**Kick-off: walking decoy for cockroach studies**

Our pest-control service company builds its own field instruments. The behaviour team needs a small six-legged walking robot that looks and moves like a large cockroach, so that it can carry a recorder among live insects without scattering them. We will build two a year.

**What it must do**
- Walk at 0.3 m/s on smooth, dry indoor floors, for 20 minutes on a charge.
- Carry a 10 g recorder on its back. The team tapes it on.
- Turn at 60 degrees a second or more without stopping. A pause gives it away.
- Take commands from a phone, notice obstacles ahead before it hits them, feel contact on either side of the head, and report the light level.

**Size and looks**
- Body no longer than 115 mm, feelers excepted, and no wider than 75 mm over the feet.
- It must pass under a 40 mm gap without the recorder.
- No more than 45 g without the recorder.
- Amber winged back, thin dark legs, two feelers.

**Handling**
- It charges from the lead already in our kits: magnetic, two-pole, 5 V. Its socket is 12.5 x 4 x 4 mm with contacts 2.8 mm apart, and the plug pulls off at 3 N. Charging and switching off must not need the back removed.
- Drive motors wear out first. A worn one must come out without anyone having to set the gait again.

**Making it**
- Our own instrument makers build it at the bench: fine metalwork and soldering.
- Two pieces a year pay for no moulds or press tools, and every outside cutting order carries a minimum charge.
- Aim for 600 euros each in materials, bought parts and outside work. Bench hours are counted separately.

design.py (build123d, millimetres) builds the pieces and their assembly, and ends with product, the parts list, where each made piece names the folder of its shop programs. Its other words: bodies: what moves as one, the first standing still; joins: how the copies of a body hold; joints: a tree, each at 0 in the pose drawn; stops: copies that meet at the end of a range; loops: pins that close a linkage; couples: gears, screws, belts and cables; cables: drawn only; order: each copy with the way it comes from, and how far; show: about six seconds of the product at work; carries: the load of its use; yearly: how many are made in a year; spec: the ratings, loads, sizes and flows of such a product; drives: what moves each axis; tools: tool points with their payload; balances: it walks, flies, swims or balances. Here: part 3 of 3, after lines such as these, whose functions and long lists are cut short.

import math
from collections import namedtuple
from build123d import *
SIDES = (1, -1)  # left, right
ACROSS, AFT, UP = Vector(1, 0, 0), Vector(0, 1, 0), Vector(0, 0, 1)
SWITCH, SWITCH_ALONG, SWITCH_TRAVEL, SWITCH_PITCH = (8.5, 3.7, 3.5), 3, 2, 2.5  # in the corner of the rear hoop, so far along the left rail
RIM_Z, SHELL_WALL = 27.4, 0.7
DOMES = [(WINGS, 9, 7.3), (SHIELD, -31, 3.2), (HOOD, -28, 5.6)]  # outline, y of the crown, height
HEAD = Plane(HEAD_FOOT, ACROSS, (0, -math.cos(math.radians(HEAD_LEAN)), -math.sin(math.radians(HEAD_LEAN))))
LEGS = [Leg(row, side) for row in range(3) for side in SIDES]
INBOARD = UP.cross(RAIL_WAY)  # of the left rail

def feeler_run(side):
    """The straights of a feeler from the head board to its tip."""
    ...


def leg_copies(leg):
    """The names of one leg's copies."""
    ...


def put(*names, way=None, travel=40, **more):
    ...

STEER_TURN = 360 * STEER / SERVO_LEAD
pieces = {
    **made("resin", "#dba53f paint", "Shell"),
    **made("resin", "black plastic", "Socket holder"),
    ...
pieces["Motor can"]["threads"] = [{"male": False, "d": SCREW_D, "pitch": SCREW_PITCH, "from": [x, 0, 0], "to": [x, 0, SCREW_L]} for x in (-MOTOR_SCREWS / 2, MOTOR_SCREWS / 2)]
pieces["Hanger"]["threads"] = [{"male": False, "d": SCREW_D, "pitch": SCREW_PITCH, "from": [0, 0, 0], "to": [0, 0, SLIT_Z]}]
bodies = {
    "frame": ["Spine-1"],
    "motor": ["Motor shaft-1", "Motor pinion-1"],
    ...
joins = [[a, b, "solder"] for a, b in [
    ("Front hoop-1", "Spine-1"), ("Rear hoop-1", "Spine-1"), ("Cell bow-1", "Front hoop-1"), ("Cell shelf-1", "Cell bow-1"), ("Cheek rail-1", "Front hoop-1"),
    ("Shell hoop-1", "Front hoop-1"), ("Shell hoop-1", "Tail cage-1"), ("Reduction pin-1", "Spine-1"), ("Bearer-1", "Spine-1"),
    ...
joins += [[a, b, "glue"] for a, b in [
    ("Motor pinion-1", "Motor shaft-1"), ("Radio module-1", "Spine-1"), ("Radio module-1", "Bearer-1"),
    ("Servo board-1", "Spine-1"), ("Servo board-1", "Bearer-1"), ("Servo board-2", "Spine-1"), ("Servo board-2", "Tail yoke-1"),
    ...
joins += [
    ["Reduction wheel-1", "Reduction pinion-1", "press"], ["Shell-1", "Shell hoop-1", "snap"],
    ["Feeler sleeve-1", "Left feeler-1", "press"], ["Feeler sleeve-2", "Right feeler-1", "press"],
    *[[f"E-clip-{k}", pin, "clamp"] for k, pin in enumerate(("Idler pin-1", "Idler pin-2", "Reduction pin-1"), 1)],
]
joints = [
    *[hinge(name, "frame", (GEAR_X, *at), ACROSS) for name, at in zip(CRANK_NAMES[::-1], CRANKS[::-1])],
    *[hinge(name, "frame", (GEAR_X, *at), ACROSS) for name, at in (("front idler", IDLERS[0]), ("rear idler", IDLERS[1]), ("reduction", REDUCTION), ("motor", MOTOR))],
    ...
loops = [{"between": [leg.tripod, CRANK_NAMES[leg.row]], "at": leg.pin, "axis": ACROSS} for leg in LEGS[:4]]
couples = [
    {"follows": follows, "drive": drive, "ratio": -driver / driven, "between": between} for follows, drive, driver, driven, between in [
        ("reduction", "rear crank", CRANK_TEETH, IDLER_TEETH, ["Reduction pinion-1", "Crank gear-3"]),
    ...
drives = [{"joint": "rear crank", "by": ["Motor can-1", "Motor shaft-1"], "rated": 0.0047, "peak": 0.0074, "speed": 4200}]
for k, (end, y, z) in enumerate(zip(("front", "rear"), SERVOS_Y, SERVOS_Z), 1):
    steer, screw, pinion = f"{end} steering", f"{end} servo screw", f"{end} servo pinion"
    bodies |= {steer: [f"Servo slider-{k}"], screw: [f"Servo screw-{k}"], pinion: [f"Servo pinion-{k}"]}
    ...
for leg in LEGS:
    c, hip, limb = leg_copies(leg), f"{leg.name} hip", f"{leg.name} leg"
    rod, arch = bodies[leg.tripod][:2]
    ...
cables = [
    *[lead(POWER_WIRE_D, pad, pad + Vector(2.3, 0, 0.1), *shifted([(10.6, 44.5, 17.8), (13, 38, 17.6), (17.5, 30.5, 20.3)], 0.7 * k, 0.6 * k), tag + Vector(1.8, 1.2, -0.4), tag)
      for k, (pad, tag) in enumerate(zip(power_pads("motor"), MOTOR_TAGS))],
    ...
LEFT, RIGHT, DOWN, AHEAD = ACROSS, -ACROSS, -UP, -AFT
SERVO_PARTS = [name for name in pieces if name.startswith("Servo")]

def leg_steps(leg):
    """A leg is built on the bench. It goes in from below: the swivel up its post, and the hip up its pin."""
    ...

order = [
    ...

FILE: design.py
    # Steering and legs
    *[put(*(f"{name}-{k}" for name in SERVO_PARTS), way=DOWN) for k in (1, 2)],
    {"group": "cradled switch", "steps": [put("Switch cradle-1"), put("Switch body-1", "Switch lever-1", way=INBOARD)]},
    put("@cradled switch", path=[DOWN * 1.4, INBOARD * 1.5, DOWN * 30]),  # inside the skid's eye; its two wires are soldered on beforehand
    {"group": "belly", "steps": [put("Belly plate-1"), put(*(leg_copies(leg)["Hip pin"] for leg in LEGS), "Front fork-1", "Rear fork-1", way=DOWN)]},
    put("@belly", way=DOWN), put("Hanger washer-1", "Hanger washer-2", way=DOWN), put("Hanger screw-1", "Hanger screw-2", way=DOWN),
    *[step for leg in LEGS for step in leg_steps(leg)],
    {"group": "bow", "steps": [put("Cell bow-1"), put("Cell shelf-1", way=DOWN)]}, put("@bow", way=DOWN),
    put("Skid-1", "Skid-2", way=AFT, travel=50),
    # Motor, boards and wires
    {"group": "drive motor", "steps": [put("Motor can-1", "Motor cap-1", "Motor shaft-1"), put("Motor pinion-1", way=RIGHT)]},
    put("@drive motor", way=LEFT), put("Motor screw-1", way=RIGHT),
    put("Radio module-1", way=UP),
    {"group": "board stack", "steps": [put("Power board-1"), put("Header-1", "Header-2", way=UP)]},
    put("@board stack", way=UP), put("Control board-1", way=UP),  # the control board covers the servos' lands: it goes on once their leads are soldered
    {"group": "head", "steps": [put("Head board-1"), put("Range sensor-1", "Side sensor-1", "Side sensor-2", "Light sensor-1", way=HEAD.z_dir)]},
    put("@head", way=HEAD.z_dir), put("Loom sleeve-1", way=UP),  # the sleeve is threaded on the head's wires before they are soldered
    put("Left feeler-1", "Right feeler-1", way=HEAD.z_dir),  # root first through its ring, where a split tube centres it while it is soldered
    *[put(f"Feeler sleeve-{k}", path=feeler_run(side)) for k, side in enumerate(SIDES, 1)],
    {"group": "charging point", "steps": [put("Socket holder-1"), put("Charge socket-1", way=DOWN)]}, put("@charging point", way=DOWN),
    # The cells come last, their leads soldered while they still lie aside. The shell clips on, and comes off when the hoop's sides are pinched
    put("Head cell tape-1", "Tail cell pad-1", way=DOWN), put("Head cell-1", "Head cell board-1", way=DOWN), put("Head cell guard-1", in_place="wound"),
    {"group": "wrapped cell", "steps": [put("Tail cell-1", "Tail cell board-1"), put("Tail cell wrap-1", in_place="wound")]}, put("@wrapped cell", way=AFT),
    put("Shell-1", way=UP),
]

product = {
    "name": "Robot cockroach",
    "yearly": 2,
    "pieces": pieces,
    "bodies": bodies,
    "joins": joins,
    "joints": joints,
    "loops": loops,
    "couples": couples,
    "drives": drives,
    "stops": [{"joint": "switch", "at": at, "between": ["Switch lever-1", "Switch body-1"]} for at in (0, SWITCH_TRAVEL)],
    "tools": [{"on": "Shell-1", "at": (0, 0, RIM_Z + DOMES[0][2]), "payload_kg": 0.01}],
    "carries": [{"on": ["Shell-1"], "newtons": 0.1}],
    "balances": True,  # in the sense that it walks: its feet lift and set down in turn. It stands on either tripod, with no active balancing
    "cables": cables,
    "order": order,
    "show": [
        {"move": {"switch": SWITCH_TRAVEL}, "seconds": 0.4},
        *[{"move": {"rear crank": 360 * turns, "front servo screw": way * STEER_TURN, "rear servo screw": way * STEER_TURN}, "seconds": 1, "steady": True}
          for turns, way in enumerate((0, 0, 1, 1, -1, 0), 1)],
    ],
    "spec": {"grams": 35, "volts": 3.7, "watts": 1.2, "run_hours": 0.33, "size": [None, None, 35]},
}
